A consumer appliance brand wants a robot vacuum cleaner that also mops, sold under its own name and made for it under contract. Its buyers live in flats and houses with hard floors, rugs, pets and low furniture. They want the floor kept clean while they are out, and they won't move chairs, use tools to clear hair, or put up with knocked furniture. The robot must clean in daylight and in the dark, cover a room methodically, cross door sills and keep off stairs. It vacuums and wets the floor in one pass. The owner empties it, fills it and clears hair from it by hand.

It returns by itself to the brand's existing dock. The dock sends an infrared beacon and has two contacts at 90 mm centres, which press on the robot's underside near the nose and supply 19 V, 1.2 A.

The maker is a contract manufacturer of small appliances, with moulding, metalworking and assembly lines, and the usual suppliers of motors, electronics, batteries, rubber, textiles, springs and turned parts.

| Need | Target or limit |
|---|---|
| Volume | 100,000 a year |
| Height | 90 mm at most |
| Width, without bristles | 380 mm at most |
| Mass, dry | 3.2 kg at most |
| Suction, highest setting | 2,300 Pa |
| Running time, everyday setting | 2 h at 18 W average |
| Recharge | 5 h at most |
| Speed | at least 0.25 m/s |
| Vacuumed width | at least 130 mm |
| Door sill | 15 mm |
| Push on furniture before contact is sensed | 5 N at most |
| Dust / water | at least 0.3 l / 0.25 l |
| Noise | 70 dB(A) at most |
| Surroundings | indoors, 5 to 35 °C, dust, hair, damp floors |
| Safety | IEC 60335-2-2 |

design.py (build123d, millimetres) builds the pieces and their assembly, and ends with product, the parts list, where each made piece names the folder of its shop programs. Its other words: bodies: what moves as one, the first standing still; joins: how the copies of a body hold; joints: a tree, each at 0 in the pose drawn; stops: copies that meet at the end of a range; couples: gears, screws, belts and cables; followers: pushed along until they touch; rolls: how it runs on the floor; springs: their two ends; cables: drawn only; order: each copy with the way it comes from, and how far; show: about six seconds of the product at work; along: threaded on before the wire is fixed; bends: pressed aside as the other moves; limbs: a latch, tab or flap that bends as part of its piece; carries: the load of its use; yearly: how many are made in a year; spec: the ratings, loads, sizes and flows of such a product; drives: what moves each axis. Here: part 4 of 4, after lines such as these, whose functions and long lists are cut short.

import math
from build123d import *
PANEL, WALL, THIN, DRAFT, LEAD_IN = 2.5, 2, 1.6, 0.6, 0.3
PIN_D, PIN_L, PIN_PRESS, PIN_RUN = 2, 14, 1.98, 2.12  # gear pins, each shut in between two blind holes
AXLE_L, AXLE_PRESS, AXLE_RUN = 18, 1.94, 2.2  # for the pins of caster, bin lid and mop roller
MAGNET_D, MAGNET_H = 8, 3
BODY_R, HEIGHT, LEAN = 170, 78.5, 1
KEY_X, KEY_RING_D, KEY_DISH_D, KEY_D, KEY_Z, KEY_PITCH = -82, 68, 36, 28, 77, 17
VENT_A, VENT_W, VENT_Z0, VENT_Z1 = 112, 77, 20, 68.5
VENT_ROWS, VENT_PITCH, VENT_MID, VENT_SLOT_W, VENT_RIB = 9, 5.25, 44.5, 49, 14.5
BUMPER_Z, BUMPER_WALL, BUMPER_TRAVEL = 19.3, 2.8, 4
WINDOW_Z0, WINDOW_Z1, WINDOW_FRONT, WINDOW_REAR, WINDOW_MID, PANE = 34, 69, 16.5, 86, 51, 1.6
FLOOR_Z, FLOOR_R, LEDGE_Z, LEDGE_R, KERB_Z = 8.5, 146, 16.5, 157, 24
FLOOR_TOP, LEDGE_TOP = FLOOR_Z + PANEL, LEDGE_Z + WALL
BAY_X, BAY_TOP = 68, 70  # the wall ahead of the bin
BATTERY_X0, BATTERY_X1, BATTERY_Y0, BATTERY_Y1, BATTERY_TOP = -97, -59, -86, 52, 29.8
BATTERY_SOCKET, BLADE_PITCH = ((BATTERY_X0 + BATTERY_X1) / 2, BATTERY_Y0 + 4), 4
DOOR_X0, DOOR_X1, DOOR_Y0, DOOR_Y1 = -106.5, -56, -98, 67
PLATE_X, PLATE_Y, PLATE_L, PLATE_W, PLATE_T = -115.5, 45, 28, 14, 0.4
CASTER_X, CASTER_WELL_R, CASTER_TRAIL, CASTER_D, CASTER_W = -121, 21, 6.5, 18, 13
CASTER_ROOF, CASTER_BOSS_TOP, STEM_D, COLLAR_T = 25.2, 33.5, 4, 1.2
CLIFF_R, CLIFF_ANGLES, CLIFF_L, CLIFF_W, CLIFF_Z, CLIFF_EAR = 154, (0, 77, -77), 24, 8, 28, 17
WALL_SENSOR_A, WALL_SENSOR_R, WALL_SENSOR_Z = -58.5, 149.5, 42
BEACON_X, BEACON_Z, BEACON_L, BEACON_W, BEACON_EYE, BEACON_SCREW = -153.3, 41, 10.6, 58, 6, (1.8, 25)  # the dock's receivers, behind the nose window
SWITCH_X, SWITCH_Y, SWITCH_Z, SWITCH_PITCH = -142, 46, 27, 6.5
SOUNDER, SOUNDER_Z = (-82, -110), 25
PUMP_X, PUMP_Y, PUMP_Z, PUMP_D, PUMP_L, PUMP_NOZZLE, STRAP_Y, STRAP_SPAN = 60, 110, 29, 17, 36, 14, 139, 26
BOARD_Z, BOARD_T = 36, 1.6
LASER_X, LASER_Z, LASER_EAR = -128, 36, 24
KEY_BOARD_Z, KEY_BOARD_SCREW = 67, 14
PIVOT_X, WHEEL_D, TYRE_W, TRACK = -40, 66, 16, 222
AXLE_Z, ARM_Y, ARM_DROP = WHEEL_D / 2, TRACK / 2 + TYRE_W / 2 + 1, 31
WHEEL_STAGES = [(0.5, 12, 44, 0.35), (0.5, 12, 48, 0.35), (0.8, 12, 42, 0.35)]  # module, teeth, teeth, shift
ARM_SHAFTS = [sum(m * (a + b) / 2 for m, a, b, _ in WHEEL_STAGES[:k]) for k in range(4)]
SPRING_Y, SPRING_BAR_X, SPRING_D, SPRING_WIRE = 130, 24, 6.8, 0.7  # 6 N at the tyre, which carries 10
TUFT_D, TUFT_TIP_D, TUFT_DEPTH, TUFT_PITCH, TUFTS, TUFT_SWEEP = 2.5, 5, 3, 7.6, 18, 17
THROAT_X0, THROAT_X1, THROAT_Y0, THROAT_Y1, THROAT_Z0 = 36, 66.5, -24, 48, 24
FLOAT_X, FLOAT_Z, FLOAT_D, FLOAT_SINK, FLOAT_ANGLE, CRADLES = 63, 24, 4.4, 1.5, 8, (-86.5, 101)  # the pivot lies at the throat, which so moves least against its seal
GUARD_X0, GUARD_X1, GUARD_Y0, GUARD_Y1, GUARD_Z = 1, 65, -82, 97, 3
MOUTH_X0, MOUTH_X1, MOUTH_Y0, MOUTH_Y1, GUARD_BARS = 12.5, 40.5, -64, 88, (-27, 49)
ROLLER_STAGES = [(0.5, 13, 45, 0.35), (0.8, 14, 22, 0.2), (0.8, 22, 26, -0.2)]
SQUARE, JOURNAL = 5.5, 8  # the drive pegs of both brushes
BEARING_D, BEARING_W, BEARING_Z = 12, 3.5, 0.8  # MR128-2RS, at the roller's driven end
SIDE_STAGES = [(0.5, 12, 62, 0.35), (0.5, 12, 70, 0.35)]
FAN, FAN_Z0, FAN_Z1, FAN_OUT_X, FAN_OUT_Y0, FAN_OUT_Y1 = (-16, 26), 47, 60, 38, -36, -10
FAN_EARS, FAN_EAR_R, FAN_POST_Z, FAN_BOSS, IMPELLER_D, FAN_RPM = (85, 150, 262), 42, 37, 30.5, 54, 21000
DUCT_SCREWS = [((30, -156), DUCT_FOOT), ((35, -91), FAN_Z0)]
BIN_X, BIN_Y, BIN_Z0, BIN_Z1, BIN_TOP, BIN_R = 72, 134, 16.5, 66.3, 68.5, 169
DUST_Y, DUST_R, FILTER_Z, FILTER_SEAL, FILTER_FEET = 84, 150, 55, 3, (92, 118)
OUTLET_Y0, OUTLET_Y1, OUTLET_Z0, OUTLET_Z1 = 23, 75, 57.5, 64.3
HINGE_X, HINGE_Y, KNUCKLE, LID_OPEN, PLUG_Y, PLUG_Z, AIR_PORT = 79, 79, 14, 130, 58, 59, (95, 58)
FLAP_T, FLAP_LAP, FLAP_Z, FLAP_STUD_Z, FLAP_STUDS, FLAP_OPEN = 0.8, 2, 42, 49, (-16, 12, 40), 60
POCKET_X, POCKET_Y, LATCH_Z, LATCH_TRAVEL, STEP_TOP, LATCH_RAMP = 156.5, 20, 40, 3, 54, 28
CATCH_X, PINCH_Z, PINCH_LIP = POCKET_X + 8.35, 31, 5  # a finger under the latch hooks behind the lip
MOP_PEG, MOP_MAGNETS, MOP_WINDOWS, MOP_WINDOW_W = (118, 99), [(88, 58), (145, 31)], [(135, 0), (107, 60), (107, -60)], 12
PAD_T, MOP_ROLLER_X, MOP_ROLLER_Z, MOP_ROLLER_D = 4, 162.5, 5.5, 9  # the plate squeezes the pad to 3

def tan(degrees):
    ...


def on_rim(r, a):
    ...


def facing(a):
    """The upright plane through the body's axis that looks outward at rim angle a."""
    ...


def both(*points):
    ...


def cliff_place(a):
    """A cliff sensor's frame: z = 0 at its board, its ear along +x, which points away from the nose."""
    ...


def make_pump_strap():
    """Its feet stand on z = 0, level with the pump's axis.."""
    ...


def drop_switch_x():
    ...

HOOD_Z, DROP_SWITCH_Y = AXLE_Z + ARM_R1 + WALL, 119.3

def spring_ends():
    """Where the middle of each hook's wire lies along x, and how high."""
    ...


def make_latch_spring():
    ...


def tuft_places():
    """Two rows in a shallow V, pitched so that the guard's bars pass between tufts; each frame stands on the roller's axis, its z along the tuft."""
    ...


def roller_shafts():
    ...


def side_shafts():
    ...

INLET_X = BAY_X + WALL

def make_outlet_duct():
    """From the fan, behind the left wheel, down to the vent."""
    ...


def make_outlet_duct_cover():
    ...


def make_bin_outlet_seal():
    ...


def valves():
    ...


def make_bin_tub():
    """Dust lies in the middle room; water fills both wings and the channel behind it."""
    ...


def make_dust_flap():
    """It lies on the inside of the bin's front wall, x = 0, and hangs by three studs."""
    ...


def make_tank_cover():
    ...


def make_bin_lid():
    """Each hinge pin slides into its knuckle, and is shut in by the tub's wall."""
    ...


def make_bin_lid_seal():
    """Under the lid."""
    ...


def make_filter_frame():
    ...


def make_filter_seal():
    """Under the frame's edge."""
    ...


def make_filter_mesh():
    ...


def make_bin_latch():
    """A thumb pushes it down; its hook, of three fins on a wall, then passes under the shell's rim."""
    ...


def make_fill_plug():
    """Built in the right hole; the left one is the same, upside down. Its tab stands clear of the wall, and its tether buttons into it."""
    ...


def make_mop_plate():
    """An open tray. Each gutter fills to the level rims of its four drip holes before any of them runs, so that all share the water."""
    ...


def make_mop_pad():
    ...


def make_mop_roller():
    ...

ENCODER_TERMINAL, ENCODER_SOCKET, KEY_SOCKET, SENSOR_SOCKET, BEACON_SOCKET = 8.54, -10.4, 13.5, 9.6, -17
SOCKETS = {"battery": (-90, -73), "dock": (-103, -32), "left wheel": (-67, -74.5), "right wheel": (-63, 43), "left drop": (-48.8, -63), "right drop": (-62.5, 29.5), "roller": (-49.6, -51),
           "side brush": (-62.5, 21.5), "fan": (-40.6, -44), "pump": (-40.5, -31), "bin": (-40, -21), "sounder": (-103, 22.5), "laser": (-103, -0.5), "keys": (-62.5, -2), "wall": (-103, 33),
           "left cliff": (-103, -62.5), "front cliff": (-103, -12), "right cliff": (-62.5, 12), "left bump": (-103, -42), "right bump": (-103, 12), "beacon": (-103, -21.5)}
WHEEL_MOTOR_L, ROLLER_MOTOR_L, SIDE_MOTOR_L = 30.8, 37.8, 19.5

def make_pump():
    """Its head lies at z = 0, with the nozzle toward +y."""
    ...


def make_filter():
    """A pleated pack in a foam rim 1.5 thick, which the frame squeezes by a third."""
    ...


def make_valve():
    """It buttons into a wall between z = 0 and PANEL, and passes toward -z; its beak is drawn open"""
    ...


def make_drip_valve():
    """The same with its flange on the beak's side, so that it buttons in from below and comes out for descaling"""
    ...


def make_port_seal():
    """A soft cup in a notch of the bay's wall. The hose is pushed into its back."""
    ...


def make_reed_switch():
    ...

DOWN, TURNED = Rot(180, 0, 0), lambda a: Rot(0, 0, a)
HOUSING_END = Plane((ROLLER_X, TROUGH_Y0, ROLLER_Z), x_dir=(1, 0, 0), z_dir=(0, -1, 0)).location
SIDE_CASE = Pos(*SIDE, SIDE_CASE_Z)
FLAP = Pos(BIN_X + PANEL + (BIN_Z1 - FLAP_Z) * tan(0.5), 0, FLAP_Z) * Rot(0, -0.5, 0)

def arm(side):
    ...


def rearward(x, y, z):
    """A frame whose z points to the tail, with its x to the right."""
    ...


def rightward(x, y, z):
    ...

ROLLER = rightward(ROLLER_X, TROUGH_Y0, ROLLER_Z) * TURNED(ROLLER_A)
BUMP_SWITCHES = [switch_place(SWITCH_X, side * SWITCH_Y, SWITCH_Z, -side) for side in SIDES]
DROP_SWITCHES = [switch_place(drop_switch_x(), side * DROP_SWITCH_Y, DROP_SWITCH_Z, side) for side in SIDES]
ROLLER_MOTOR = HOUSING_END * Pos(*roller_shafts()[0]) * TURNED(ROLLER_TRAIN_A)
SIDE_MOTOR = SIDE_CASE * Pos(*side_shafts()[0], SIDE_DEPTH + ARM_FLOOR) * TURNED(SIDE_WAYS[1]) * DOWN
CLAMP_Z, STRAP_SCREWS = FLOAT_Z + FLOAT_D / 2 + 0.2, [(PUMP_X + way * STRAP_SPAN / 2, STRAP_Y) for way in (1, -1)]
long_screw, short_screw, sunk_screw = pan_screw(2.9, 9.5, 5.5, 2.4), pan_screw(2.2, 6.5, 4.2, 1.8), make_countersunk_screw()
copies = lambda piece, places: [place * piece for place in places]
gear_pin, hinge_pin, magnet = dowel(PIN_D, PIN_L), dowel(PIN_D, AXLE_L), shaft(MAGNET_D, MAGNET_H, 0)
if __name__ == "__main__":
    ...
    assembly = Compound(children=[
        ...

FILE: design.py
        rearward(INLET_X - 0.08, (OUTLET_Y0 + OUTLET_Y1) / 2, (OUTLET_Z0 + OUTLET_Z1) / 2) * make_bin_outlet_seal(),  # Bin outlet seal-1
        Location() * make_outlet_duct(),  # Outlet duct-1
        Location() * make_outlet_duct_cover(),  # Outlet duct cover-1
        *copies(long_screw, [Pos(*at, z + THIN) for at, z in DUCT_SCREWS]),  # Outlet duct screw
        Pos(PUMP_X, PUMP_Y + PUMP_L, PUMP_Z) * Rot(90, 0, 0) * make_pump(),  # Pump-1
        Pos(PUMP_X, STRAP_Y, PUMP_Z) * make_pump_strap(),  # Pump strap-1
        *copies(long_screw, [Pos(*at, PUMP_Z + THIN) for at in STRAP_SCREWS]),  # Strap screw
        rearward(BAY_X - 1.7, *AIR_PORT) * make_port_seal(),  # Port seal-1
        rearward(BAY_X - 3.18, OUTLET_Y1 + 9, FILTER_Z + 2) * make_reed_switch(),  # Reed switch-1
        Location() * make_bin_tub(),  # Bin tub-1
        Location() * make_tank_cover(),  # Tank cover-1
        Location() * make_bin_lid(),  # Bin lid-1
        *copies(hinge_pin, [rightward(HINGE_X, y, BIN_Z1) for y in (KNUCKLE - HINGE_Y - AXLE_L, HINGE_Y - KNUCKLE)]),  # Bin lid pin
        Location() * make_filter_frame(),  # Filter frame-1
        Pos(0, 0, FILTER_Z - 6) * make_filter_mesh(),  # Filter mesh-1
        Pos(0, 0, FILTER_Z - 5.5) * make_filter(),  # Filter-1
        Pos(0, 0, FILTER_Z - FILTER_SEAL) * make_filter_seal(),  # Filter seal-1
        Pos(0, 0, BIN_Z1 - 2) * make_bin_lid_seal(),  # Bin lid seal-1
        Pos(BIN_X + 8, OUTLET_Y1 - 1.5, FILTER_Z + THIN) * magnet,  # Bin magnet-1
        *copies(magnet, [Pos(*at, z) for z in (BIN_Z0, BIN_Z0 - MAGNET_H) for at in both(*MOP_MAGNETS)]),  # Mop magnet
        Location() * make_bin_latch(),  # Bin latch-1
        Pos(POCKET_X + 4.5, 0, PINCH_Z + PANEL) * make_latch_spring(),  # Latch spring-1
        *copies(make_fill_plug(), [Pos(0, 0, 2 * PLUG_Z) * DOWN, Location()]),  # Fill plug
        FLAP * make_dust_flap(),  # Dust flap-1
        *copies(make_drip_valve(), [Pos(*at, BIN_Z0) for at in valves()]),  # Drip valve
        rearward(BIN_X + PANEL + 0.07, *AIR_PORT) * DOWN * make_valve(),  # Air valve-1
        Location() * make_mop_plate(),  # Mop plate-1
        Location() * make_mop_pad(),  # Mop pad-1
        rightward(MOP_ROLLER_X, 0, MOP_ROLLER_Z) * make_mop_roller(),  # Mop roller-1
        rightward(MOP_ROLLER_X, -AXLE_L / 2, MOP_ROLLER_Z) * hinge_pin,  # Mop roller pin-1
    ])


# ---------------------------------------------------------------- the product

def made(names, material, finish, **more):
    return {name: {"folder": name.lower().replace(" ", "_"), "material": material, "finish": finish, **more} for name in names.split(", ")}


def bought(names, what, **more):
    return {name: {"bought": what, **more} for name in names.split(", ")}


def face_threads(d, pitch, y):
    return [{"male": False, "d": d, "pitch": pitch, "from": [0, way * y, 0], "to": [0, way * y, -3]} for way in (1, -1)]


def c(name, *numbers):
    """The names of a piece's copies."""
    return [f"{name}-{k}" for k in numbers]


def one(names):
    return [f"{name}-1" for name in names.split(", ")]


def upto(name, count):
    return c(name, *range(1, count + 1))


def point(place, *at):
    return [round(v, 3) for v in (place * Pos(*at)).position]


def way_of(place, *direction):
    return [round(b - a, 4) for a, b in zip(point(place, 0, 0, 0), point(place, *direction))]


def hinge(name, on, at, axis, **more):
    return {"name": name, "type": "hinge", "on": on, "moves": name, "at": list(at), "axis": list(axis), **more}


def put(copies, way=None, travel=40, **more):
    return {"put": one(copies) if isinstance(copies, str) else copies, **({"from": list(way), "travel": travel} if way else {}), **more}


def group(name, *steps):
    return {"group": name, "steps": list(steps)}


def train(bodies, gears, stages):
    """The couples of a gear train; bodies and gears run from the motor to the output."""
    return [{"follows": bodies[k], "drive": bodies[k + 1], "ratio": -stage[2] / stage[1], "between": [gears[k], gears[k + 1]]} for k, stage in enumerate(stages)][::-1]


WHITE, BLACK, GREY, DARK, BLUE = "#f2f3f7 plastic", "black plastic", "#6d7074 plastic", "#141518 plastic", "#0f6aa6 plastic"
UP, BELOW, NOSE, TAIL, LEFT, RIGHT = (0, 0, 1), (0, 0, -1), (-1, 0, 0), (1, 0, 0), (0, -1, 0), (0, 1, 0)
HANDS = [(1, "left", -1), (2, "right", 1)]
WHEEL_MOTOR = "brushed DC motor 370 with knurled front and plain rear shaft, 12 V 8 W, 7000 rpm, 0.004 N m rated, 0.02 N m at stall"
ROLLER_MOTOR_NAME = "brushed DC motor 385, 12 V 12 W, 9500 rpm, 0.008 N m rated"
SIDE_MOTOR_NAME = "brushed DC motor 500 with knurled shaft, 12 V 2 W, 5600 rpm, 0.0012 N m rated"
FAN_NAME = f"brushless fan motor with impeller and volute, 14.4 V 28 W, 2300 Pa, {FAN_RPM} rpm, with driver and speed signal"
LASER_NAME = "laser scanner 5 V 1 W, 6 turns a second, with motor and encoder"
SWITCH_NAME = "lever microswitch 12.8 x 5.8, 30 V 0.1 A, solder pins"
BRONZE = {"material": "sintered bronze SINT-A50, oil-soaked", "finish": "bronze"}

pieces = {
    **made("Chassis", "PC-ABS V0", WHITE),
    **made("Top shell, Lid, Key ring, Key cap, Vent grille, Bumper, Bumper strip, Battery door, Inlet duct, Inlet duct cover, Outlet duct, Outlet duct cover, Pivot clamp, Pump strap, Filter frame", "ABS", WHITE),
    **made("Left wheel hood, Right wheel hood, Arm case, Wheel hub, Roller core, Sensor hood, Beacon fin", "ABS", BLACK),
    **made("Left arm cover, Right arm cover, Roller gear case, Side gear case, Side gear cover", "PA6-GF30", BLACK),
    **made("Brush housing, Throat cover, Brush guard, Roller gear cover, Roller end cap", "ABS", "#34363a plastic"),
    **made("Left window, Right window, Nose window, Cliff sensor window", "PC", DARK),  # dark, but clear to infrared
    **made("First gear, Axle gear, Roller first gear, Roller drive gear, Side drive gear", "acetal (POM)", "white plastic"),
    **made("Second gear, Roller idler, Side middle gear", "PA6", "#e6dfc8 plastic"),
    **made("Main board, Key board, Sensor board, Beacon board, Encoder board", "FR4", "green"),
    **made("Bin tub, Tank cover, Bin lid", "PC", "clear"),
    **made("Fan eye seal, Fan outlet seal, Bin outlet seal, Bin lid seal, Filter seal", "foam", "black foam"), **made("Throat seal", "rubber EPDM", "black rubber", flexible=True),
    **made("Motor pinion, Roller pinion", "brass C360", "brass"),
    **made("Wheel axle, Caster stem", "cold-heading steel C10C", "nickel"),
    **made("Wheel spring", "spring steel", "zinc steel"), **made("Latch spring", "stainless steel 304", "stainless steel"), **made("Key spring", "spring steel", "nickel"),
    **made("Left leaf spring, Right leaf spring", "stainless spring steel 301", "stainless steel", flexible=True),
    **made("Charging plate", "brass C260", "nickel", set=True),
    **made("Tyre", "TPE", "black rubber"), **made("Caster fork", "PA6", WHITE), **made("Caster wheel, Mop roller", "acetal (POM)", BLACK),
    **made("Roller drive cap", "ABS", "#b0202c plastic"), **made("Roller blade", "TPE", "#232a78 rubber"), **made("Felt washer", "felt", "grey felt"),
    **made("Guard lip", "rubber EPDM", "black rubber"), **made("Side brush hub", "PA6", BLACK),
    **made("Bin latch", "ABS", GREY), **made("Fill plug, Port seal, Dust flap", "silicone", "white rubber"), **made("Filter mesh", "fabric", "white fabric"),
    **made("Mop plate", "PC", BLUE), **made("Mop pad", "fabric", "#dcdcd8 fabric"),
    **bought("Shell screw, Nose screw, Sensor screw, Beacon screw, Board screw, Laser screw, Hood screw, Clamp screw, Side case screw, Outlet duct screw, Strap screw", "TAPPING 2.9x9.5"), **bought("Switch screw", "TAPPING 2x10"),
    **bought("Fan screw", "stepped tapping screw for grommets, ST2.9 x 8 with a step 4 x 4.1 and an 8 mm flange", material="steel", finish="zinc steel", grams=1.1,
             threads=[{"male": True, "d": 2.9, "pitch": -1.1, "from": [0, 0, 0], "to": [0, 0, -8]}]),
    **bought("Key board screw, Leaf screw, Housing screw, Side cover screw, Inlet duct screw", "TAPPING 2.2x6.5"),
    **bought("Strip screw, Door screw, Arm screw, Roller cover screw", "countersunk tapping screw ISO 7050 ST2.2 x 6.5", material="steel", finish="zinc steel", grams=0.17,
             threads=[{"male": True, "d": 2.2, "pitch": -0.8, "from": [0, 0, -1.2], "to": [0, 0, -6.5]}]),
    **bought("Wheel motor screw, Side motor screw", "ISO7045 M2x4"), **bought("Roller motor screw", "ISO7045 M2.5x4"),
    **bought("Arm pin, Gear pin", f"ISO2338 {PIN_D}x{PIN_L}"), **bought("Bin lid pin", f"ISO2338 {PIN_D}x{AXLE_L}"), **bought("Roller pin", "ISO2338 3x14"),
    **bought("Caster axle, Mop roller pin", "hinge pin 2 x 18, knurled to 2.15 for 2 mm at one end", material="stainless steel 303", finish="stainless steel", grams=0.45),
    **bought("Axle bush", "sintered bronze bush 5 x 8 x 4", grams=0.8, **BRONZE), **bought("Drive gear bush", "sintered bronze bush 4 x 8 x 4", grams=1, **BRONZE), **bought("End cap bush", "sintered bronze bush 3 x 6 x 4", grams=0.55, **BRONZE),
    **bought("Wheel motor", WHEEL_MOTOR, material="steel", finish="zinc steel", grams=52, threads=face_threads(2, 0.4, 8.5)), **bought("Wheel motor shaft", WHEEL_MOTOR, material="steel", finish="steel", grams=1.1),
    **bought("Roller motor", ROLLER_MOTOR_NAME, material="steel", finish="zinc steel", grams=75, threads=face_threads(2.5, 0.45, 8)), **bought("Roller motor shaft", ROLLER_MOTOR_NAME, material="steel", finish="steel", grams=1.6),
    **bought("Side motor", SIDE_MOTOR_NAME, material="steel", finish="zinc steel", grams=45, threads=face_threads(2, 0.4, 8)), **bought("Side motor shaft", SIDE_MOTOR_NAME, material="steel", finish="steel", grams=0.6),
    **bought("Encoder magnet", "encoder ring magnet 13 x 2 x 3, 8 poles", material="plastic-bonded ferrite", finish="dark grey", grams=1.4),
    **bought("Fan housing", FAN_NAME, material="PBT", finish=BLACK, grams=95), **bought("Fan impeller", FAN_NAME, material="PBT", finish=GREY, grams=25),
    **bought("Roller bearing outer ring, Roller bearing inner ring", f"sealed ball bearing MR128-2RS, {JOURNAL} x {BEARING_D} x {BEARING_W}", material="bearing steel", finish="steel", grams=0.5),
    **bought("Caster grip ring", "grip ring for a 4 mm castor stem, wire 0.4", material="spring steel", finish="zinc steel", grams=0.01, flexible=True),
    **bought("Fan grommet", "rubber grommet for a 6 mm hole, bore 4, 1.5 mm panel", material="rubber", finish="black rubber", grams=0.25),
    **bought("Laser scanner base", LASER_NAME, material="ABS", finish=BLACK, grams=32), **bought("Laser scanner head", LASER_NAME, material="PC", finish=DARK, grams=15),
    **bought("Battery", "lithium-ion battery pack 4S 18650, 14.4 V 2.6 Ah 10 A, with protection board, thermistor and blade receptacle", material="cells in a PVC sleeve", finish="#2459c4 plastic", grams=200),
    **bought("Battery socket", "snap-in blade connector, 3 ways at 4 mm, 10 A", material="PA66", finish=BLACK, grams=0.8),
    **bought("Pump", "diaphragm air pump 5 V 1 W", material="ABS", finish="#d8d8d8 plastic", grams=18),
    **bought("Sounder", "mylar speaker 28 mm, 32 ohm, 0.5 W", material="zinc steel", finish="zinc steel", grams=5.5),
    **bought("Bump switch, Drop switch", SWITCH_NAME, material="pbt", finish=BLACK, grams=0.5), **bought("Bump switch lever, Drop switch lever", SWITCH_NAME, material="stainless steel 301", finish="stainless steel", grams=0.1),
    **bought("Reed switch", "moulded reed switch 14 x 3, 0.5 A", material="ABS", finish=BLACK, grams=0.3), **bought("Bin magnet, Mop magnet", f"MAGNET {MAGNET_D}x{MAGNET_H}"),
    **bought("Filter", "pleated fine dust filter 101 x 45 x 8.5 in a foam rim", material="paper and foam", finish="white", grams=8),
    **bought("Air valve", "silicone duckbill check valve for a 5 mm hole, opens at 2 kPa", material="silicone", finish="white rubber", grams=0.1),
    **bought("Drip valve", "silicone duckbill check valve for a 5 mm hole, flange on the outlet side, opens at 2 kPa", material="silicone", finish="white rubber", grams=0.1),
    **bought("Roller bristles", "nylon bristle tuft with its staple, for a 2.5 mm hole", material="nylon bristles", finish="black", grams=0.08, flexible=True),
    **bought("Side bristles", "nylon bristle bundle, 80 long", material="nylon bristles", finish="black", grams=0.6, flexible=True),
}

# The mop pulls off its magnets, the filter lifts out, and guard, roller and side brush come off without a tool, but each counts with the body that carries it
bodies = {
    "frame": ["Chassis-1"],
    "bumper": one("Bumper, Left window, Right window, Nose window"),
    "caster": one("Caster fork, Caster stem, Caster grip ring, Caster axle"), "caster wheel": one("Caster wheel"),
    "brush unit": one("Brush housing, Throat cover, Throat seal, Brush guard, Guard lip, Roller gear case, Roller gear cover, Roller motor, Drive gear bush, Roller bearing outer ring, Roller end cap, End cap bush")
    + upto("Housing screw", 2) + upto("Roller cover screw", 3) + upto("Roller motor screw", 2) + upto("Gear pin", 2),
    "roller": one("Roller core, Roller drive cap, Roller pin, Felt washer, Roller drive gear, Roller bearing inner ring") + upto("Roller blade", 2) + upto("Roller bristles", 2 * TUFTS),
    "roller idler": one("Roller idler"), "roller first gear": one("Roller first gear"), "roller rotor": one("Roller motor shaft, Roller pinion"),
    "side brush": one("Side brush hub, Side drive gear") + upto("Side bristles", 3), "side middle gear": one("Side middle gear"), "side rotor": ["Side motor shaft-1", "Motor pinion-3"],
    "fan": one("Fan impeller"), "laser": one("Laser scanner head"),
    "bin": one("Bin tub, Tank cover, Filter frame, Filter mesh, Filter, Filter seal, Bin magnet, Air valve, Dust flap, Latch spring, Mop plate, Mop pad, Mop roller pin")
    + upto("Fill plug", 2) + upto("Drip valve", 2) + upto("Mop magnet", 8),
    "bin lid": one("Bin lid, Bin lid seal") + upto("Bin lid pin", 2), "bin latch": one("Bin latch"), "mop roller": one("Mop roller"),
}
roller_axes = [point(HOUSING_END, *at) for at in roller_shafts()]
side_axes = [point(SIDE_CASE, *at) for at in side_shafts()]
joints = [
    {"name": "bumper", "type": "slide", "on": "frame", "moves": "bumper", "at": [-BODY_R, 0, KERB_Z], "axis": TAIL, "range": [0, BUMPER_TRAVEL]},
    hinge("caster", "frame", (CASTER_X, 0, CASTER_ROOF), UP), hinge("caster wheel", "caster", (CASTER_X + CASTER_TRAIL, 0, CASTER_D / 2), LEFT),
    hinge("brush unit", "frame", (FLOAT_X, 0, FLOAT_Z), RIGHT, range=[-FLOAT_SINK, FLOAT_ANGLE], holds_by="load", lifted=True),
    *[hinge(name, "brush unit", at, LEFT) for name, at in zip(("roller rotor", "roller first gear", "roller idler", "roller"), roller_axes)],
    *[hinge(name, "frame", at, UP) for name, at in zip(("side rotor", "side middle gear", "side brush"), side_axes)],
    hinge("fan", "frame", (*FAN, FAN_Z0), UP), hinge("laser", "frame", (LASER_X, 0, LASER_Z + 21), UP),
    {"name": "bin", "type": "slide", "on": "frame", "moves": "bin", "at": [BIN_X, 0, BIN_Z0], "axis": TAIL, "range": [0, 110], "comes_out": True, "after": {"bin latch": LATCH_TRAVEL}},
    {"name": "bin latch", "type": "slide", "on": "bin", "moves": "bin latch", "at": [POCKET_X + 4.5, 0, STEP_TOP], "axis": BELOW, "range": [0, LATCH_TRAVEL]},
    hinge("bin lid", "bin", (HINGE_X, 0, BIN_Z1), LEFT, range=[0, LID_OPEN], after={"bin latch": LATCH_TRAVEL, "bin": 110}, holds_by="hand"),
    hinge("mop roller", "bin", (MOP_ROLLER_X, 0, MOP_ROLLER_Z), LEFT),
]
stops = [
    {"joint": "bumper", "at": 0, "between": one("Bumper, Bumper strip")}, {"joint": "bumper", "at": BUMPER_TRAVEL, "between": one("Bumper, Chassis")},
    {"joint": "brush unit", "at": -FLOAT_SINK, "between": one("Brush housing, Chassis")}, {"joint": "brush unit", "at": FLOAT_ANGLE, "between": one("Roller gear case, Top shell")},
    {"joint": "bin latch", "at": 0, "between": one("Bin latch, Tank cover")}, {"joint": "bin latch", "at": LATCH_TRAVEL, "between": one("Bin latch, Bin tub")},
    {"joint": "bin lid", "at": LID_OPEN, "between": one("Bin lid, Tank cover")}]
couples = train(["roller rotor", "roller first gear", "roller idler", "roller"], one("Roller pinion, Roller first gear, Roller idler, Roller drive gear"), ROLLER_STAGES) \
    + train(["side rotor", "side middle gear", "side brush"], ["Motor pinion-3", *one("Side middle gear, Side drive gear")], SIDE_STAGES)
drives = [{"joint": "roller", "by": one("Roller motor, Roller motor shaft"), "rated": 0.042, "peak": 0.2, "speed": 7200},
          {"joint": "side brush", "by": one("Side motor, Side motor shaft"), "rated": 0.029, "peak": 0.14, "speed": 960},
          {"joint": "fan", "by": one("Fan housing, Fan impeller"), "rated": 0.009, "peak": 0.02, "speed": FAN_RPM * 6},
          {"joint": "laser", "by": one("Laser scanner base, Laser scanner head"), "rated": 0.001, "peak": 0.003, "speed": 2160}]
followers = []
springs = [{"copy": "Latch spring-1", "from": ["bin", [POCKET_X + 4.5, 0, PINCH_Z + PANEL]], "to": ["bin latch", [POCKET_X + 4.5, 0, BIN_Z1 - WALL]]}]
joins = [[*one(pair), how] for how, pairs in {
    "snap": "Lid, Top shell; Brush guard, Brush housing; Battery socket, Chassis; Side brush hub, Side drive gear",
    "weld": "Vent grille, Top shell; Throat cover, Brush housing; Inlet duct cover, Inlet duct; Outlet duct cover, Outlet duct; Tank cover, Bin tub",  # ultrasonic
    "glue": "Left window, Bumper; Right window, Bumper; Nose window, Bumper; Sounder, Chassis; Reed switch, Chassis; Beacon fin, Beacon board; Throat seal, Brush housing; Guard lip, Brush guard; Roller drive cap, Roller core; Felt washer, Roller core; "
            "Fan eye seal, Fan housing; Fan outlet seal, Fan housing; Bin outlet seal, Inlet duct; Bin lid seal, Bin lid; Filter seal, Filter frame; Bin magnet, Filter frame; "
            "Mop pad, Mop plate",  # the pad holds by hook and loop
    "press": "Caster stem, Caster fork; Caster axle, Caster fork; Roller pinion, Roller motor shaft; Drive gear bush, Roller gear cover; Roller bearing outer ring, Roller gear case; Roller bearing inner ring, Roller drive gear; End cap bush, Roller end cap; Roller pin, Roller core; Air valve, Bin tub; Dust flap, Bin tub; "
             "Mop roller pin, Mop plate; Filter, Filter frame; Port seal, Chassis"}.items() for pair in pairs.split("; ")]
# The roller's tufts are stapled into their holes, the charging plates hold by folded tabs, and plugs, flap and valves button into their holes
joins += [[a, b, how] for copies_, b, how in [
    (upto("Roller blade", 2), "Roller core-1", "overmould"), (upto("Roller bristles", 2 * TUFTS), "Roller core-1", "press"), (upto("Side bristles", 3), "Side brush hub-1", "glue"), (upto("Key spring", 2), "Key board-1", "solder"),
    (upto("Charging plate", 2), "Chassis-1", "stake"), (["Sensor board-4"], "Chassis-1", "glue"), (["Sensor hood-4"], "Sensor board-4", "glue"),
    *[(c("Cliff sensor window", 2 * k - 1, 2 * k), f"Sensor hood-{k}", "glue") for k in (1, 2, 3)], (upto("Gear pin", 2), "Roller gear case-1", "press"),
    (upto("Mop magnet", 4), "Bin tub-1", "glue"), (c("Mop magnet", 5, 6, 7, 8), "Mop plate-1", "glue"), (["Gear pin-3"], "Side gear case-1", "press"), (["Motor pinion-3"], "Side motor shaft-1", "press"), (upto("Fill plug", 2) + upto("Drip valve", 2), "Bin tub-1", "press")] for a in copies_]
joins += [[*c("Mop magnet", k, k + 4), "magnet"] for k in (1, 2, 3, 4)]
arm_groups, wheel_steps = [], []
for k, hand, side in HANDS:
    cover, hood, out, inward = f"{hand.title()} arm cover-1", f"{hand.title()} wheel hood-1", (0, side, 0), (0, -side, 0)
    pair, of = (2 * k - 1, 2 * k), lambda names: [f"{name}-{k}" for name in names.split(", ")]
    shafts = [f"{hand} {name}" for name in ("rotor", "first gear", "second gear", "wheel")]
    arm_screws = c("Arm screw", *range(3 * k - 2, 3 * k + 1))
    bodies |= {f"{hand} arm": [cover, *of("Arm case, Wheel motor, Encoder board"), *arm_screws, *c("Wheel motor screw", *pair), *c("Arm pin", *pair), *c("Axle bush", *pair)],
               **dict(zip(shafts, map(of, ("Wheel motor shaft, Motor pinion, Encoder magnet", "First gear", "Second gear", "Axle gear, Wheel axle, Wheel hub, Tyre")))),
               f"{hand} bump lever": of("Bump switch lever"), f"{hand} drop lever": of("Drop switch lever")}
    joints += [hinge(f"{hand} arm", "frame", point(arm(side), 0, 0, 0), RIGHT, range=[0, ARM_DROP], lifted=True), *[hinge(name, f"{hand} arm", point(arm(side), x, 0, 0), LEFT) for name, x in zip(shafts, ARM_SHAFTS)],
               *[hinge(f"{hand} {name} lever", "frame", point(place, -5.4, 5.3, 2.9), way_of(place, 0, 0, -1), range=[0, 12.5]) for name, place in (("bump", BUMP_SWITCHES[k - 1]), ("drop", DROP_SWITCHES[k - 1]))]]
    stops += [{"joint": f"{hand} arm", "at": 0, "between": [f"Arm case-{k}", hood]}, {"joint": f"{hand} arm", "at": ARM_DROP, "between": [cover, hood]}]
    couples += train(shafts, of("Motor pinion, First gear, Second gear, Axle gear"), WHEEL_STAGES)
    drives.insert(k - 1, {"joint": f"{hand} wheel", "by": of("Wheel motor, Wheel motor shaft"), "rated": 0.15, "peak": 0.6, "speed": 520})
    followers += [{"joint": f"{hand} bump lever", "between": [f"Bump switch lever-{k}", "Bumper-1"], "toward": -1}, {"joint": f"{hand} drop lever", "between": [f"Drop switch lever-{k}", cover], "toward": -1}]
    springs.append({"copy": f"Wheel spring-{k}", "from": [f"{hand} arm", [spring_ends()[0], side * SPRING_Y, spring_ends()[2]]], "to": ["frame", [spring_ends()[1], side * SPRING_Y, spring_ends()[2]]]})
    joins += [[*of(names), "press"] for names in ("Motor pinion, Wheel motor shaft", "Encoder magnet, Wheel motor shaft", "Axle gear, Wheel axle", "Wheel hub, Wheel axle")]
    joins += [[*of("Tyre, Wheel hub"), "overmould"], [*of("Encoder board, Wheel motor"), "solder"], *[[name, f"Arm case-{k}", "press"] for name in c("Arm pin", *pair) + c("Axle bush", *pair)]]
    arm_groups += [
        group(f"{hand} motor", put(of("Wheel motor, Wheel motor shaft")), put(of("Encoder board"), inward), put(of("Encoder magnet"), inward)),
        group(f"{hand} wheel", put(of("Wheel hub")), put(of("Tyre"), out)),  # the tyre is moulded onto the hub, not pushed on
        group(f"{hand} axle", put(of("Axle gear")), put(of("Wheel axle"), out)),
        group(f"{hand} arm", put(of("Arm case")), put(c("Axle bush", pair[0]), inward), put(c("Axle bush", pair[1]) + c("Arm pin", *pair), out), put([f"@{hand} motor"], inward), put(c("Wheel motor screw", *pair), out),
              put(of("Motor pinion"), out), put(of("First gear"), out), put(of("Second gear"), out), put([f"@{hand} axle"], out), put([f"@{hand} wheel"], inward), put([cover], out), put(arm_screws, out))]
    wheel_steps += [put([f"@{hand} arm"], UP, 80), put([hood], UP), put(c("Hood screw", *range(4 * k - 3, 4 * k + 1)), UP), put(of("Drop switch, Drop switch lever"), UP), put(c("Switch screw", k + 2), UP), put(of("Wheel spring"), UP)]

order = [
    *arm_groups,
    group("caster", put("Caster fork"), put("Caster stem", UP), put("Caster grip ring", UP), put("Caster wheel", BELOW), put("Caster axle", LEFT)),
    *[group(f"cliff hood {k}", put(c("Sensor hood", k)), put(c("Cliff sensor window", 2 * k - 1, 2 * k), BELOW)) for k in (1, 2, 3)],
    group("wall sensor", put(c("Sensor board", 4)), put(c("Sensor hood", 4), (*on_rim(1, WALL_SENSOR_A), 0))), group("beacon board", put("Beacon board"), put("Beacon fin", UP)),
    group("roller gear cover", put("Roller gear cover"), put("Drive gear bush", RIGHT)),
    group("roller drive", put("Roller gear case"), put(upto("Gear pin", 2), LEFT), put("Roller motor, Roller motor shaft", RIGHT), put(upto("Roller motor screw", 2), LEFT),
          put("Roller bearing outer ring, Roller bearing inner ring", LEFT), put("Roller drive gear", LEFT), put("Roller idler", LEFT),
          put("Roller first gear", LEFT), put("Roller pinion", LEFT), put(["@roller gear cover"], LEFT), put(upto("Roller cover screw", 3), LEFT)),
    group("brush unit", put("Brush housing"), put("Throat cover", UP), put("Throat seal", TAIL), put(["@roller drive"], LEFT, 60), put(upto("Housing screw", 2), LEFT)),
    group("end cap", put("Roller end cap"), put("End cap bush", LEFT)),
    group("roller", put("Roller core"), *[put(c("Roller blade", k), way_of(ROLLER, way, 0, 0)) for k, way in ((1, 1), (2, -1))],  # the blades are moulded on, not pushed in
          *[put(c("Roller bristles", k + 1), way_of(ROLLER * place, 0, 0, 1), 15) for k, place in enumerate(tuft_places())], put("Roller drive cap", LEFT), put("Roller pin", RIGHT),
          put("Felt washer", RIGHT), put(["@end cap"], RIGHT)),
    group("guard", put("Brush guard"), put("Guard lip", BELOW)),
    group("side motor", put("Side gear cover"), put("Side motor, Side motor shaft", UP), put(upto("Side motor screw", 2), BELOW), put(c("Motor pinion", 3), BELOW)),
    group("side gearbox", put("Side gear case"), put(c("Gear pin", 3), UP), put("Side drive gear", UP), put("Side middle gear", UP), put(["@side motor"], UP), put(upto("Side cover screw", 2), UP)),
    group("side brush", put("Side brush hub"), put(upto("Side bristles", 3), BELOW)),
    group("fan", put("Fan housing, Fan impeller"), put(upto("Fan grommet", 3), UP), put("Fan eye seal", UP), put("Fan outlet seal", TAIL)),
    group("inlet duct", put("Inlet duct"), put("Inlet duct cover", UP), put("Bin outlet seal", TAIL)), group("outlet duct", put("Outlet duct"), put("Outlet duct cover", UP)),
    group("key board", put("Key board"), put(upto("Key spring", 2), UP)),
    group("top shell", put("Top shell"), put("Vent grille", path=[[*on_rim(-8, VENT_A), 0], [0, 0, -70]]), put(["@key board"], BELOW), put(upto("Key board screw", 2), BELOW)),
    group("bumper", put("Bumper"), put("Left window", (*on_rim(1, WINDOW_MID), 0), 50), put("Right window", (*on_rim(1, -WINDOW_MID), 0), 50), put("Nose window", NOSE)),
    group("filter", put("Filter frame"), put("Filter seal", BELOW), put("Filter mesh", UP), put("Filter", UP), put("Bin magnet", UP)),
    group("bin lid", put("Bin lid"), put(c("Bin lid pin", 1), LEFT), put(c("Bin lid pin", 2), RIGHT), put("Bin lid seal", BELOW)),
    group("mop", put("Mop plate"), put(c("Mop magnet", 5, 6, 7, 8), UP), put("Mop roller", BELOW), put("Mop roller pin", LEFT, 18), put("Mop pad", BELOW)),
    group("bin", put("Bin tub"), put(upto("Drip valve", 2), BELOW), put("Dust flap", path=[[6, 0, 0], [0, 0, 60]]), put("Latch spring", UP, 60), put("Bin latch", UP), put(["@filter"], UP), put(["@bin lid"], UP), put("Tank cover", UP),
          put(upto("Fill plug", 2), TAIL, 20), put("Air valve", NOSE, 20), put(upto("Mop magnet", 4), BELOW)),
    put("Chassis"), put(upto("Charging plate", 2), BELOW), put(["@caster"], BELOW), *[put([f"@cliff hood {k}"], UP) for k in (1, 2, 3)], put(upto("Sensor board", 3), UP), put(upto("Sensor screw", 3), UP),
    put(["@beacon board"], UP), put(upto("Beacon screw", 2), UP),
    put("Left leaf spring, Right leaf spring", UP), put(upto("Leaf screw", 2), UP),
    *[put([f"Bump switch-{k}", f"Bump switch lever-{k}"], UP) for k in (1, 2)], put(upto("Switch screw", 2), UP), put("Sounder", UP), put("Battery socket", BELOW),
    put(["@brush unit"], None, path=[[0, 0, 70]]), put(upto("Pivot clamp", 2), UP, 50), put(upto("Clamp screw", 2), UP), *wheel_steps,
    put(["@side gearbox"], UP, 60), put(upto("Side case screw", 2), UP), put(["@wall sensor"], (*on_rim(1, WALL_SENSOR_A), 0), 20),
    put("Pump", UP, 60), put("Pump strap", UP, 50), put(upto("Strap screw", 2), UP), put("Port seal", UP), put("Reed switch", UP),
    put("Main board", UP), put(upto("Board screw", 4), UP), put("Laser scanner base, Laser scanner head", UP), put(upto("Laser screw", 2), UP),
    put(["@outlet duct"], UP, 60), put(upto("Outlet duct screw", 2), UP, 50), put(["@fan"], UP), put(upto("Fan screw", 3), UP), put(["@inlet duct"], UP), put(upto("Inlet duct screw", 2), UP),
    put(["@bin"], TAIL, 110),
    put(["@top shell"], UP, 70), put(upto("Shell screw", 6), BELOW, 70), put(upto("Nose screw", 2), UP, 70), put("Key cap", UP), put("Key ring", UP), put("Lid", UP),
    put(["@bumper"], NOSE, 190), put("Bumper strip", BELOW), put(upto("Strip screw", 8), BELOW),
    put("Battery", BELOW), put("Battery door", turn={"at": [DOOR_X1, 0, FLOOR_Z], "axis": LEFT, "angle": 20}, path=[[-2.2, 0, -0.8], [0, 0, -30]]), put(upto("Door screw", 4), BELOW), put(["@roller"], None, path=[[0, 4, 0], [0, 0, -50]]), put(["@guard"], BELOW),
    put(["@side brush"], BELOW), put(["@mop"], BELOW),
]


def cable(d, finish, *corners, on="frame"):
    """A lead along straight runs, bent round each corner; its first end is on the body named."""
    corners, through = [Vector(corner) for corner in corners], []
    runs = [(b - a).normalized() for a, b in zip(corners, corners[1:])]
    for corner, before, after in zip(corners[1:], runs, runs[1:]):
        lead = 3.2 * d * tan(before.get_angle(after) / 2)
        through += [(corner - before * lead, before), (corner + after * lead, after)]
    through = [(corners[0], runs[0]), *through, (corners[-1], runs[-1])]
    return {"d": d, "finish": f"{finish} rubber", "through": [[on if k < 2 else "frame", [round(v, 2) for v in at], [round(v, 3) for v in way]] for k, (at, way) in enumerate(through)]}


def harness(finishes, *corners, pitch=2, spread=2, socket=2, d=0.9):
    """Wires side by side. Over the first corners they keep the pitch of the terminals that they leave, and they end at the pitch of their socket."""
    finishes, last = finishes.split(), len(corners) - 1
    wire = lambda lane: [(x, y + lane * (pitch if k < spread else socket if k == last else 2), z + lane * (d + 0.2) * (spread - 1 <= k < last)) for k, (x, y, z) in enumerate(corners)]
    return [cable(d, finish, *wire(k - (len(finishes) - 1) / 2)) for k, finish in enumerate(finishes)]


def plug(name, z, pin=0, high=6):
    """The last two corners of a lead that comes along at the height z and drops into a socket of the main board."""
    x, y = SOCKETS[name]
    return (x, y + pin, z), (x, y + pin, BOARD_Z + BOARD_T + high)


def rising(start, z):
    return start, (*start[:2], z)


def level(z, *corners):
    return [(x, y, z) for x, y in corners]


# Supply: the pack (14.4 V, 2.6 Ah, with its own protection) reaches the main board by its socket and lead, a 10 A fuse, a reverse-polarity switch and the main switch.
#   Standby, 3.3 V from an MCP1799: the key board alone. A touch closes the main switch and the controller holds it; switched off, the robot draws 0.12 mA.
#   Dock, 19 V 1.2 A, through the two plates and their leads: a BQ24650 charges at 0.8 A to 16.8 V, by the pack's thermistor and without the controller; the 5 V stage runs from the dock too.
#   14.4 V, 8.8 A at most: wheel motors (a DRV8871 bridge each, 1.35 A), roller motor (DRV8870 bridge, 3.3 A), side motor (MOSFET and shunt, 0.4 A), fan (own driver, 1.95 A, with PWM and speed lines), 5 V stage (0.45 A).
#   5 V, 1.2 A, from a TPS54302: laser scanner, air pump (MOSFET) and sounder (MOSFET).
#   3.3 V, 0.8 A, from an AMS1117: controller, Wi-Fi module, inertial unit, beacon board, the encoders (in the wheel leads), and the pulsed emitters of the cliff and wall sensors (MOSFET).
# The bump, drop and reed switches go to inputs of the controller. A key, a dropped wheel, a cliff, a missing bin or a jam stops the drives; there is no brake but shorting the motors.
cliff_leads = [point(cliff_place(a), SENSOR_SOCKET, 0, BOARD_T + 4.3) for a in CLIFF_ANGLES]
wall_lead = [point(facing(WALL_SENSOR_A).location, SENSOR_SOCKET, WALL_SENSOR_Z, WALL_SENSOR_R - back) for back in (4.3, 9.5)]
wheel_lead = [(PIVOT_X, ARM_Y - WHEEL_MOTOR_L - back, AXLE_Z - ENCODER_SOCKET) for back in (5.2, 13.8)]
left_of = lambda corners: [(x, -y, z) for x, y, z in corners]
drop_lead = rising((drop_switch_x() + 4.4, DROP_SWITCH_Y, HOOD_Z + 5.1), 67)
bump_lead = [(SWITCH_X + 5, SWITCH_Y, SWITCH_Z + 2.9), *rising((SWITCH_X + 14, SWITCH_Y, SWITCH_Z + 2.9), 53)]
tab = lambda side: (PLATE_X, side * (PLATE_Y - PLATE_L / 2 + 1.5), FLOOR_TOP + PLATE_T)
SWITCH_WIRES, SENSOR_WIRES, SMALL_PLUG = "black yellow", "red grey black", 4.3
small_plug = lambda name, z: plug(name, z, high=SMALL_PLUG)
cables = [  # each lead ends in a crimped, keyed plug and is taped down along its way
    *[cable(d, finish, *rising((BATTERY_SOCKET[0] - pin, BATTERY_SOCKET[1], BATTERY_TOP + 5), 61 + pin * 0.7), *[(x - pin, y, z) for x, y, z in plug("battery", 61 + pin * 0.7, high=10.9)])
      for pin, d, finish in ((-4, 2.1, "red"), (0, 1.2, "white"), (4, 2.1, "black"))],
    cable(1.2, "red", *rising(tab(-1), 49), *plug("dock", 49, -1.25, 7)),
    cable(1.2, "black", *rising(tab(1), 30.5), *level(30.5, (-109, 18), (-109, -18), (-112, -29)), (-112, -29, 51), *plug("dock", 51, 1.25, 7)),
    cable(2.6, "black", *left_of(wheel_lead), (-44, -75.4, 62), *plug("left wheel", 62), on="left arm"),  # six cores in a sleeve, pin for pin
    cable(2.6, "black", *wheel_lead, *level(63, (-44, 75.4), (-63, 75.4)), *plug("right wheel", 63), on="right arm"),
    *harness("red black white white", *rising((BEACON_X, BEACON_SOCKET, BEACON_Z + BOARD_T + SMALL_PLUG), 53.5), *level(53.5, (-146, -26), (-116, -23)), *small_plug("beacon", 53.5), pitch=1.25, socket=1.25),
    *harness(SWITCH_WIRES, *left_of(drop_lead), *level(67, (-30, -92), (-48.5, -84)), *small_plug("left drop", 67), pitch=10.16, socket=1.25),
    *harness(SWITCH_WIRES, *drop_lead, *level(67, (-30, 92), (-58, 80), (-58, 42)), *small_plug("right drop", 67), pitch=10.16, socket=1.25),
    *harness(SWITCH_WIRES, *left_of(bump_lead), *small_plug("left bump", 53), pitch=10.16, spread=3, socket=1.25),
    *harness(SWITCH_WIRES, *bump_lead, (-107, 24, 53), *small_plug("right bump", 53), pitch=10.16, spread=3, socket=1.25),
    *harness(SENSOR_WIRES, *rising(cliff_leads[0], 38.2), (-141, -31.5, 38.2), (-136, -31.5, 46), *level(58, (-116, -29), (-98, -24)), *small_plug("front cliff", 58), pitch=1, socket=1.25),
    *harness(SENSOR_WIRES, *rising(cliff_leads[1], 50), *level(50, (-61, -142), (-76, -116)), (-110, -82, 53), *small_plug("left cliff", 53), pitch=1, socket=1.25),
    *harness(SENSOR_WIRES, *rising(cliff_leads[2], 50), (-61, 143, 50), *level(59, (-61, 112), (-61, 84), (-68, 66), (-68, 24)), *small_plug("right cliff", 59), pitch=1, socket=1.25),
    *harness(SENSOR_WIRES, *wall_lead, (*wall_lead[1][:2], 56), (-104, 103, 56), (-109, 62, 52), *small_plug("wall", 52), pitch=1, spread=1, socket=1.25),
    *harness("red black green blue", (LASER_X + 19.3, 0, 50), *plug("laser", 50, -1), spread=1),
    *harness("red black white white", *rising((KEY_X + KEY_SOCKET, 0, KEY_BOARD_Z - 4.2), 56), *level(56, (-77, -45), (-66, -45)), (-62.5, -30, 51), *plug("keys", 51), pitch=1.25),  # a loop, so that the shell can be laid aside
    *harness("white black", *rising((SOUNDER[0] - 12.5, SOUNDER[1], SOUNDER_Z - 0.8), 47), *level(47, (-99, -84), (-98.5, -50), (-94, -38), (-94, 22.5)), *plug("sounder", 47, high=4.5), pitch=6, socket=1.5),
    *harness("red black blue yellow", *level(42.5, (FAN[0] - 16, FAN[1]), (-47, FAN[1]), (-47, -16)), (-47, -25, 57), *plug("fan", 57, high=7), pitch=1.2, spread=1, socket=2.5, d=1.2),
    *harness(SWITCH_WIRES, *rising((BAY_X - 1.7, OUTLET_Y1 + 9, FILTER_Z + 9), 69.5), (-30, 84, 69.5), *level(65, (-53.5, 71), (-53.5, -21)), *small_plug("bin", 65), socket=1.25),
    cable(3.4, "white", *rising((PUMP_X, PUMP_Y + PUMP_L - PUMP_NOZZLE, PUMP_Z + PUMP_D / 2 + 4), AIR_PORT[1]), (45, *AIR_PORT), (BAY_X - 5.7, *AIR_PORT)),  # no lead but a silicone hose, whose air presses the water out of the tank
]
for way, colour in ((1, "red"), (-1, "black")):
    roller_tag, side_tag, lane = point(ROLLER_MOTOR, way * 9.7, 0, -ROLLER_MOTOR_L - 2.6), point(SIDE_MOTOR, way * 11.2, 0, -SIDE_MOTOR_L - 3), 0.8 * way
    cables += [cable(1.5, colour, *rising(roller_tag, 61 - lane), *level(61 - lane, (-32, -48)), *plug("roller", 61 - lane, 2 * way, 10.9), on="brush unit"),
               cable(1.2, colour, *rising(side_tag, 61.5 + lane), (-73, 34, 61.5 + lane), *plug("side brush", 61.5 + lane, way)),
               cable(1.2, colour, *rising((PUMP_X + way * 5, PUMP_Y - 1.4, PUMP_Z + 0.8), 63.5 + lane), *level(63.5 + lane, (46, 88), (-34, 88)), *level(56 + lane, (-57, 72), (-57, -31)), *plug("pump", 56 + lane, way - 1))]

sweeping = lambda seconds: {joint: rate * seconds for joint, rate in {"fan": 1440, "laser": 720, "side brush": 360, "roller": 1080}.items()}
product = {
    "name": "Robot vacuum cleaner and mop", "yearly": 100000,
    "pieces": pieces, "bodies": bodies, "joins": joins, "joints": joints, "stops": stops, "couples": couples, "followers": followers, "drives": drives, "springs": springs,
    "bends": [one("Left leaf spring, Bumper"), one("Right leaf spring, Bumper"), one("Throat seal, Bin tub")]
    + [[bundle, other] for bundle in upto("Side bristles", 3) for other in one("Caster wheel")],
    "limbs": [{"name": "dust flap", "of": "Dust flap-1", "box": [[-1, THROAT_Y0 - 1, THROAT_Z0 - FLAP_Z - 3], [2, THROAT_Y1 + 1, 0]], "at": point(FLAP, FLAP_T / 2, 0, 0), "axis": LEFT, "range": [0, FLAP_OPEN]}],
    "rolls": {"along": NOSE, "wheels": [["left wheel", "Tyre-1"], ["right wheel", "Tyre-2"], ["caster wheel", "Caster wheel-1"]]},
    "cables": cables, "order": order, "carries": [{"on": ["Bin tub-1"], "newtons": 4}],  # 0.3 l of water, and the dust
    "show": [{"move": {"dust flap": FLAP_OPEN, **sweeping(0.5)}, "seconds": 0.5, "steady": True},
             {"move": {"roll": 400, **sweeping(3)}, "seconds": 2.5, "steady": True},
             {"move": {"bumper": BUMPER_TRAVEL, "brush unit": FLOAT_ANGLE, **sweeping(3.25)}, "seconds": 0.25, "steady": True},
             {"move": {"roll": 380, "bumper": 0, "brush unit": 0, **sweeping(3.5)}, "seconds": 0.25, "steady": True},
             {"move": {"roll": 100, **sweeping(5.5)}, "seconds": 2, "steady": True}],
    "spec": {"size": [342, 342, HEIGHT], "grams": 2800, "volts": 14.4, "watts": 18, "run_hours": 2,
             "flows": [{"of": "air", "bar": 0.023, "in": [MOUTH_X1 - 1, 10, GUARD_Z + 1], "out": [*on_rim(BODY_R - 5, VENT_A), VENT_MID], "open": {"dust flap": FLAP_OPEN}}]},
}
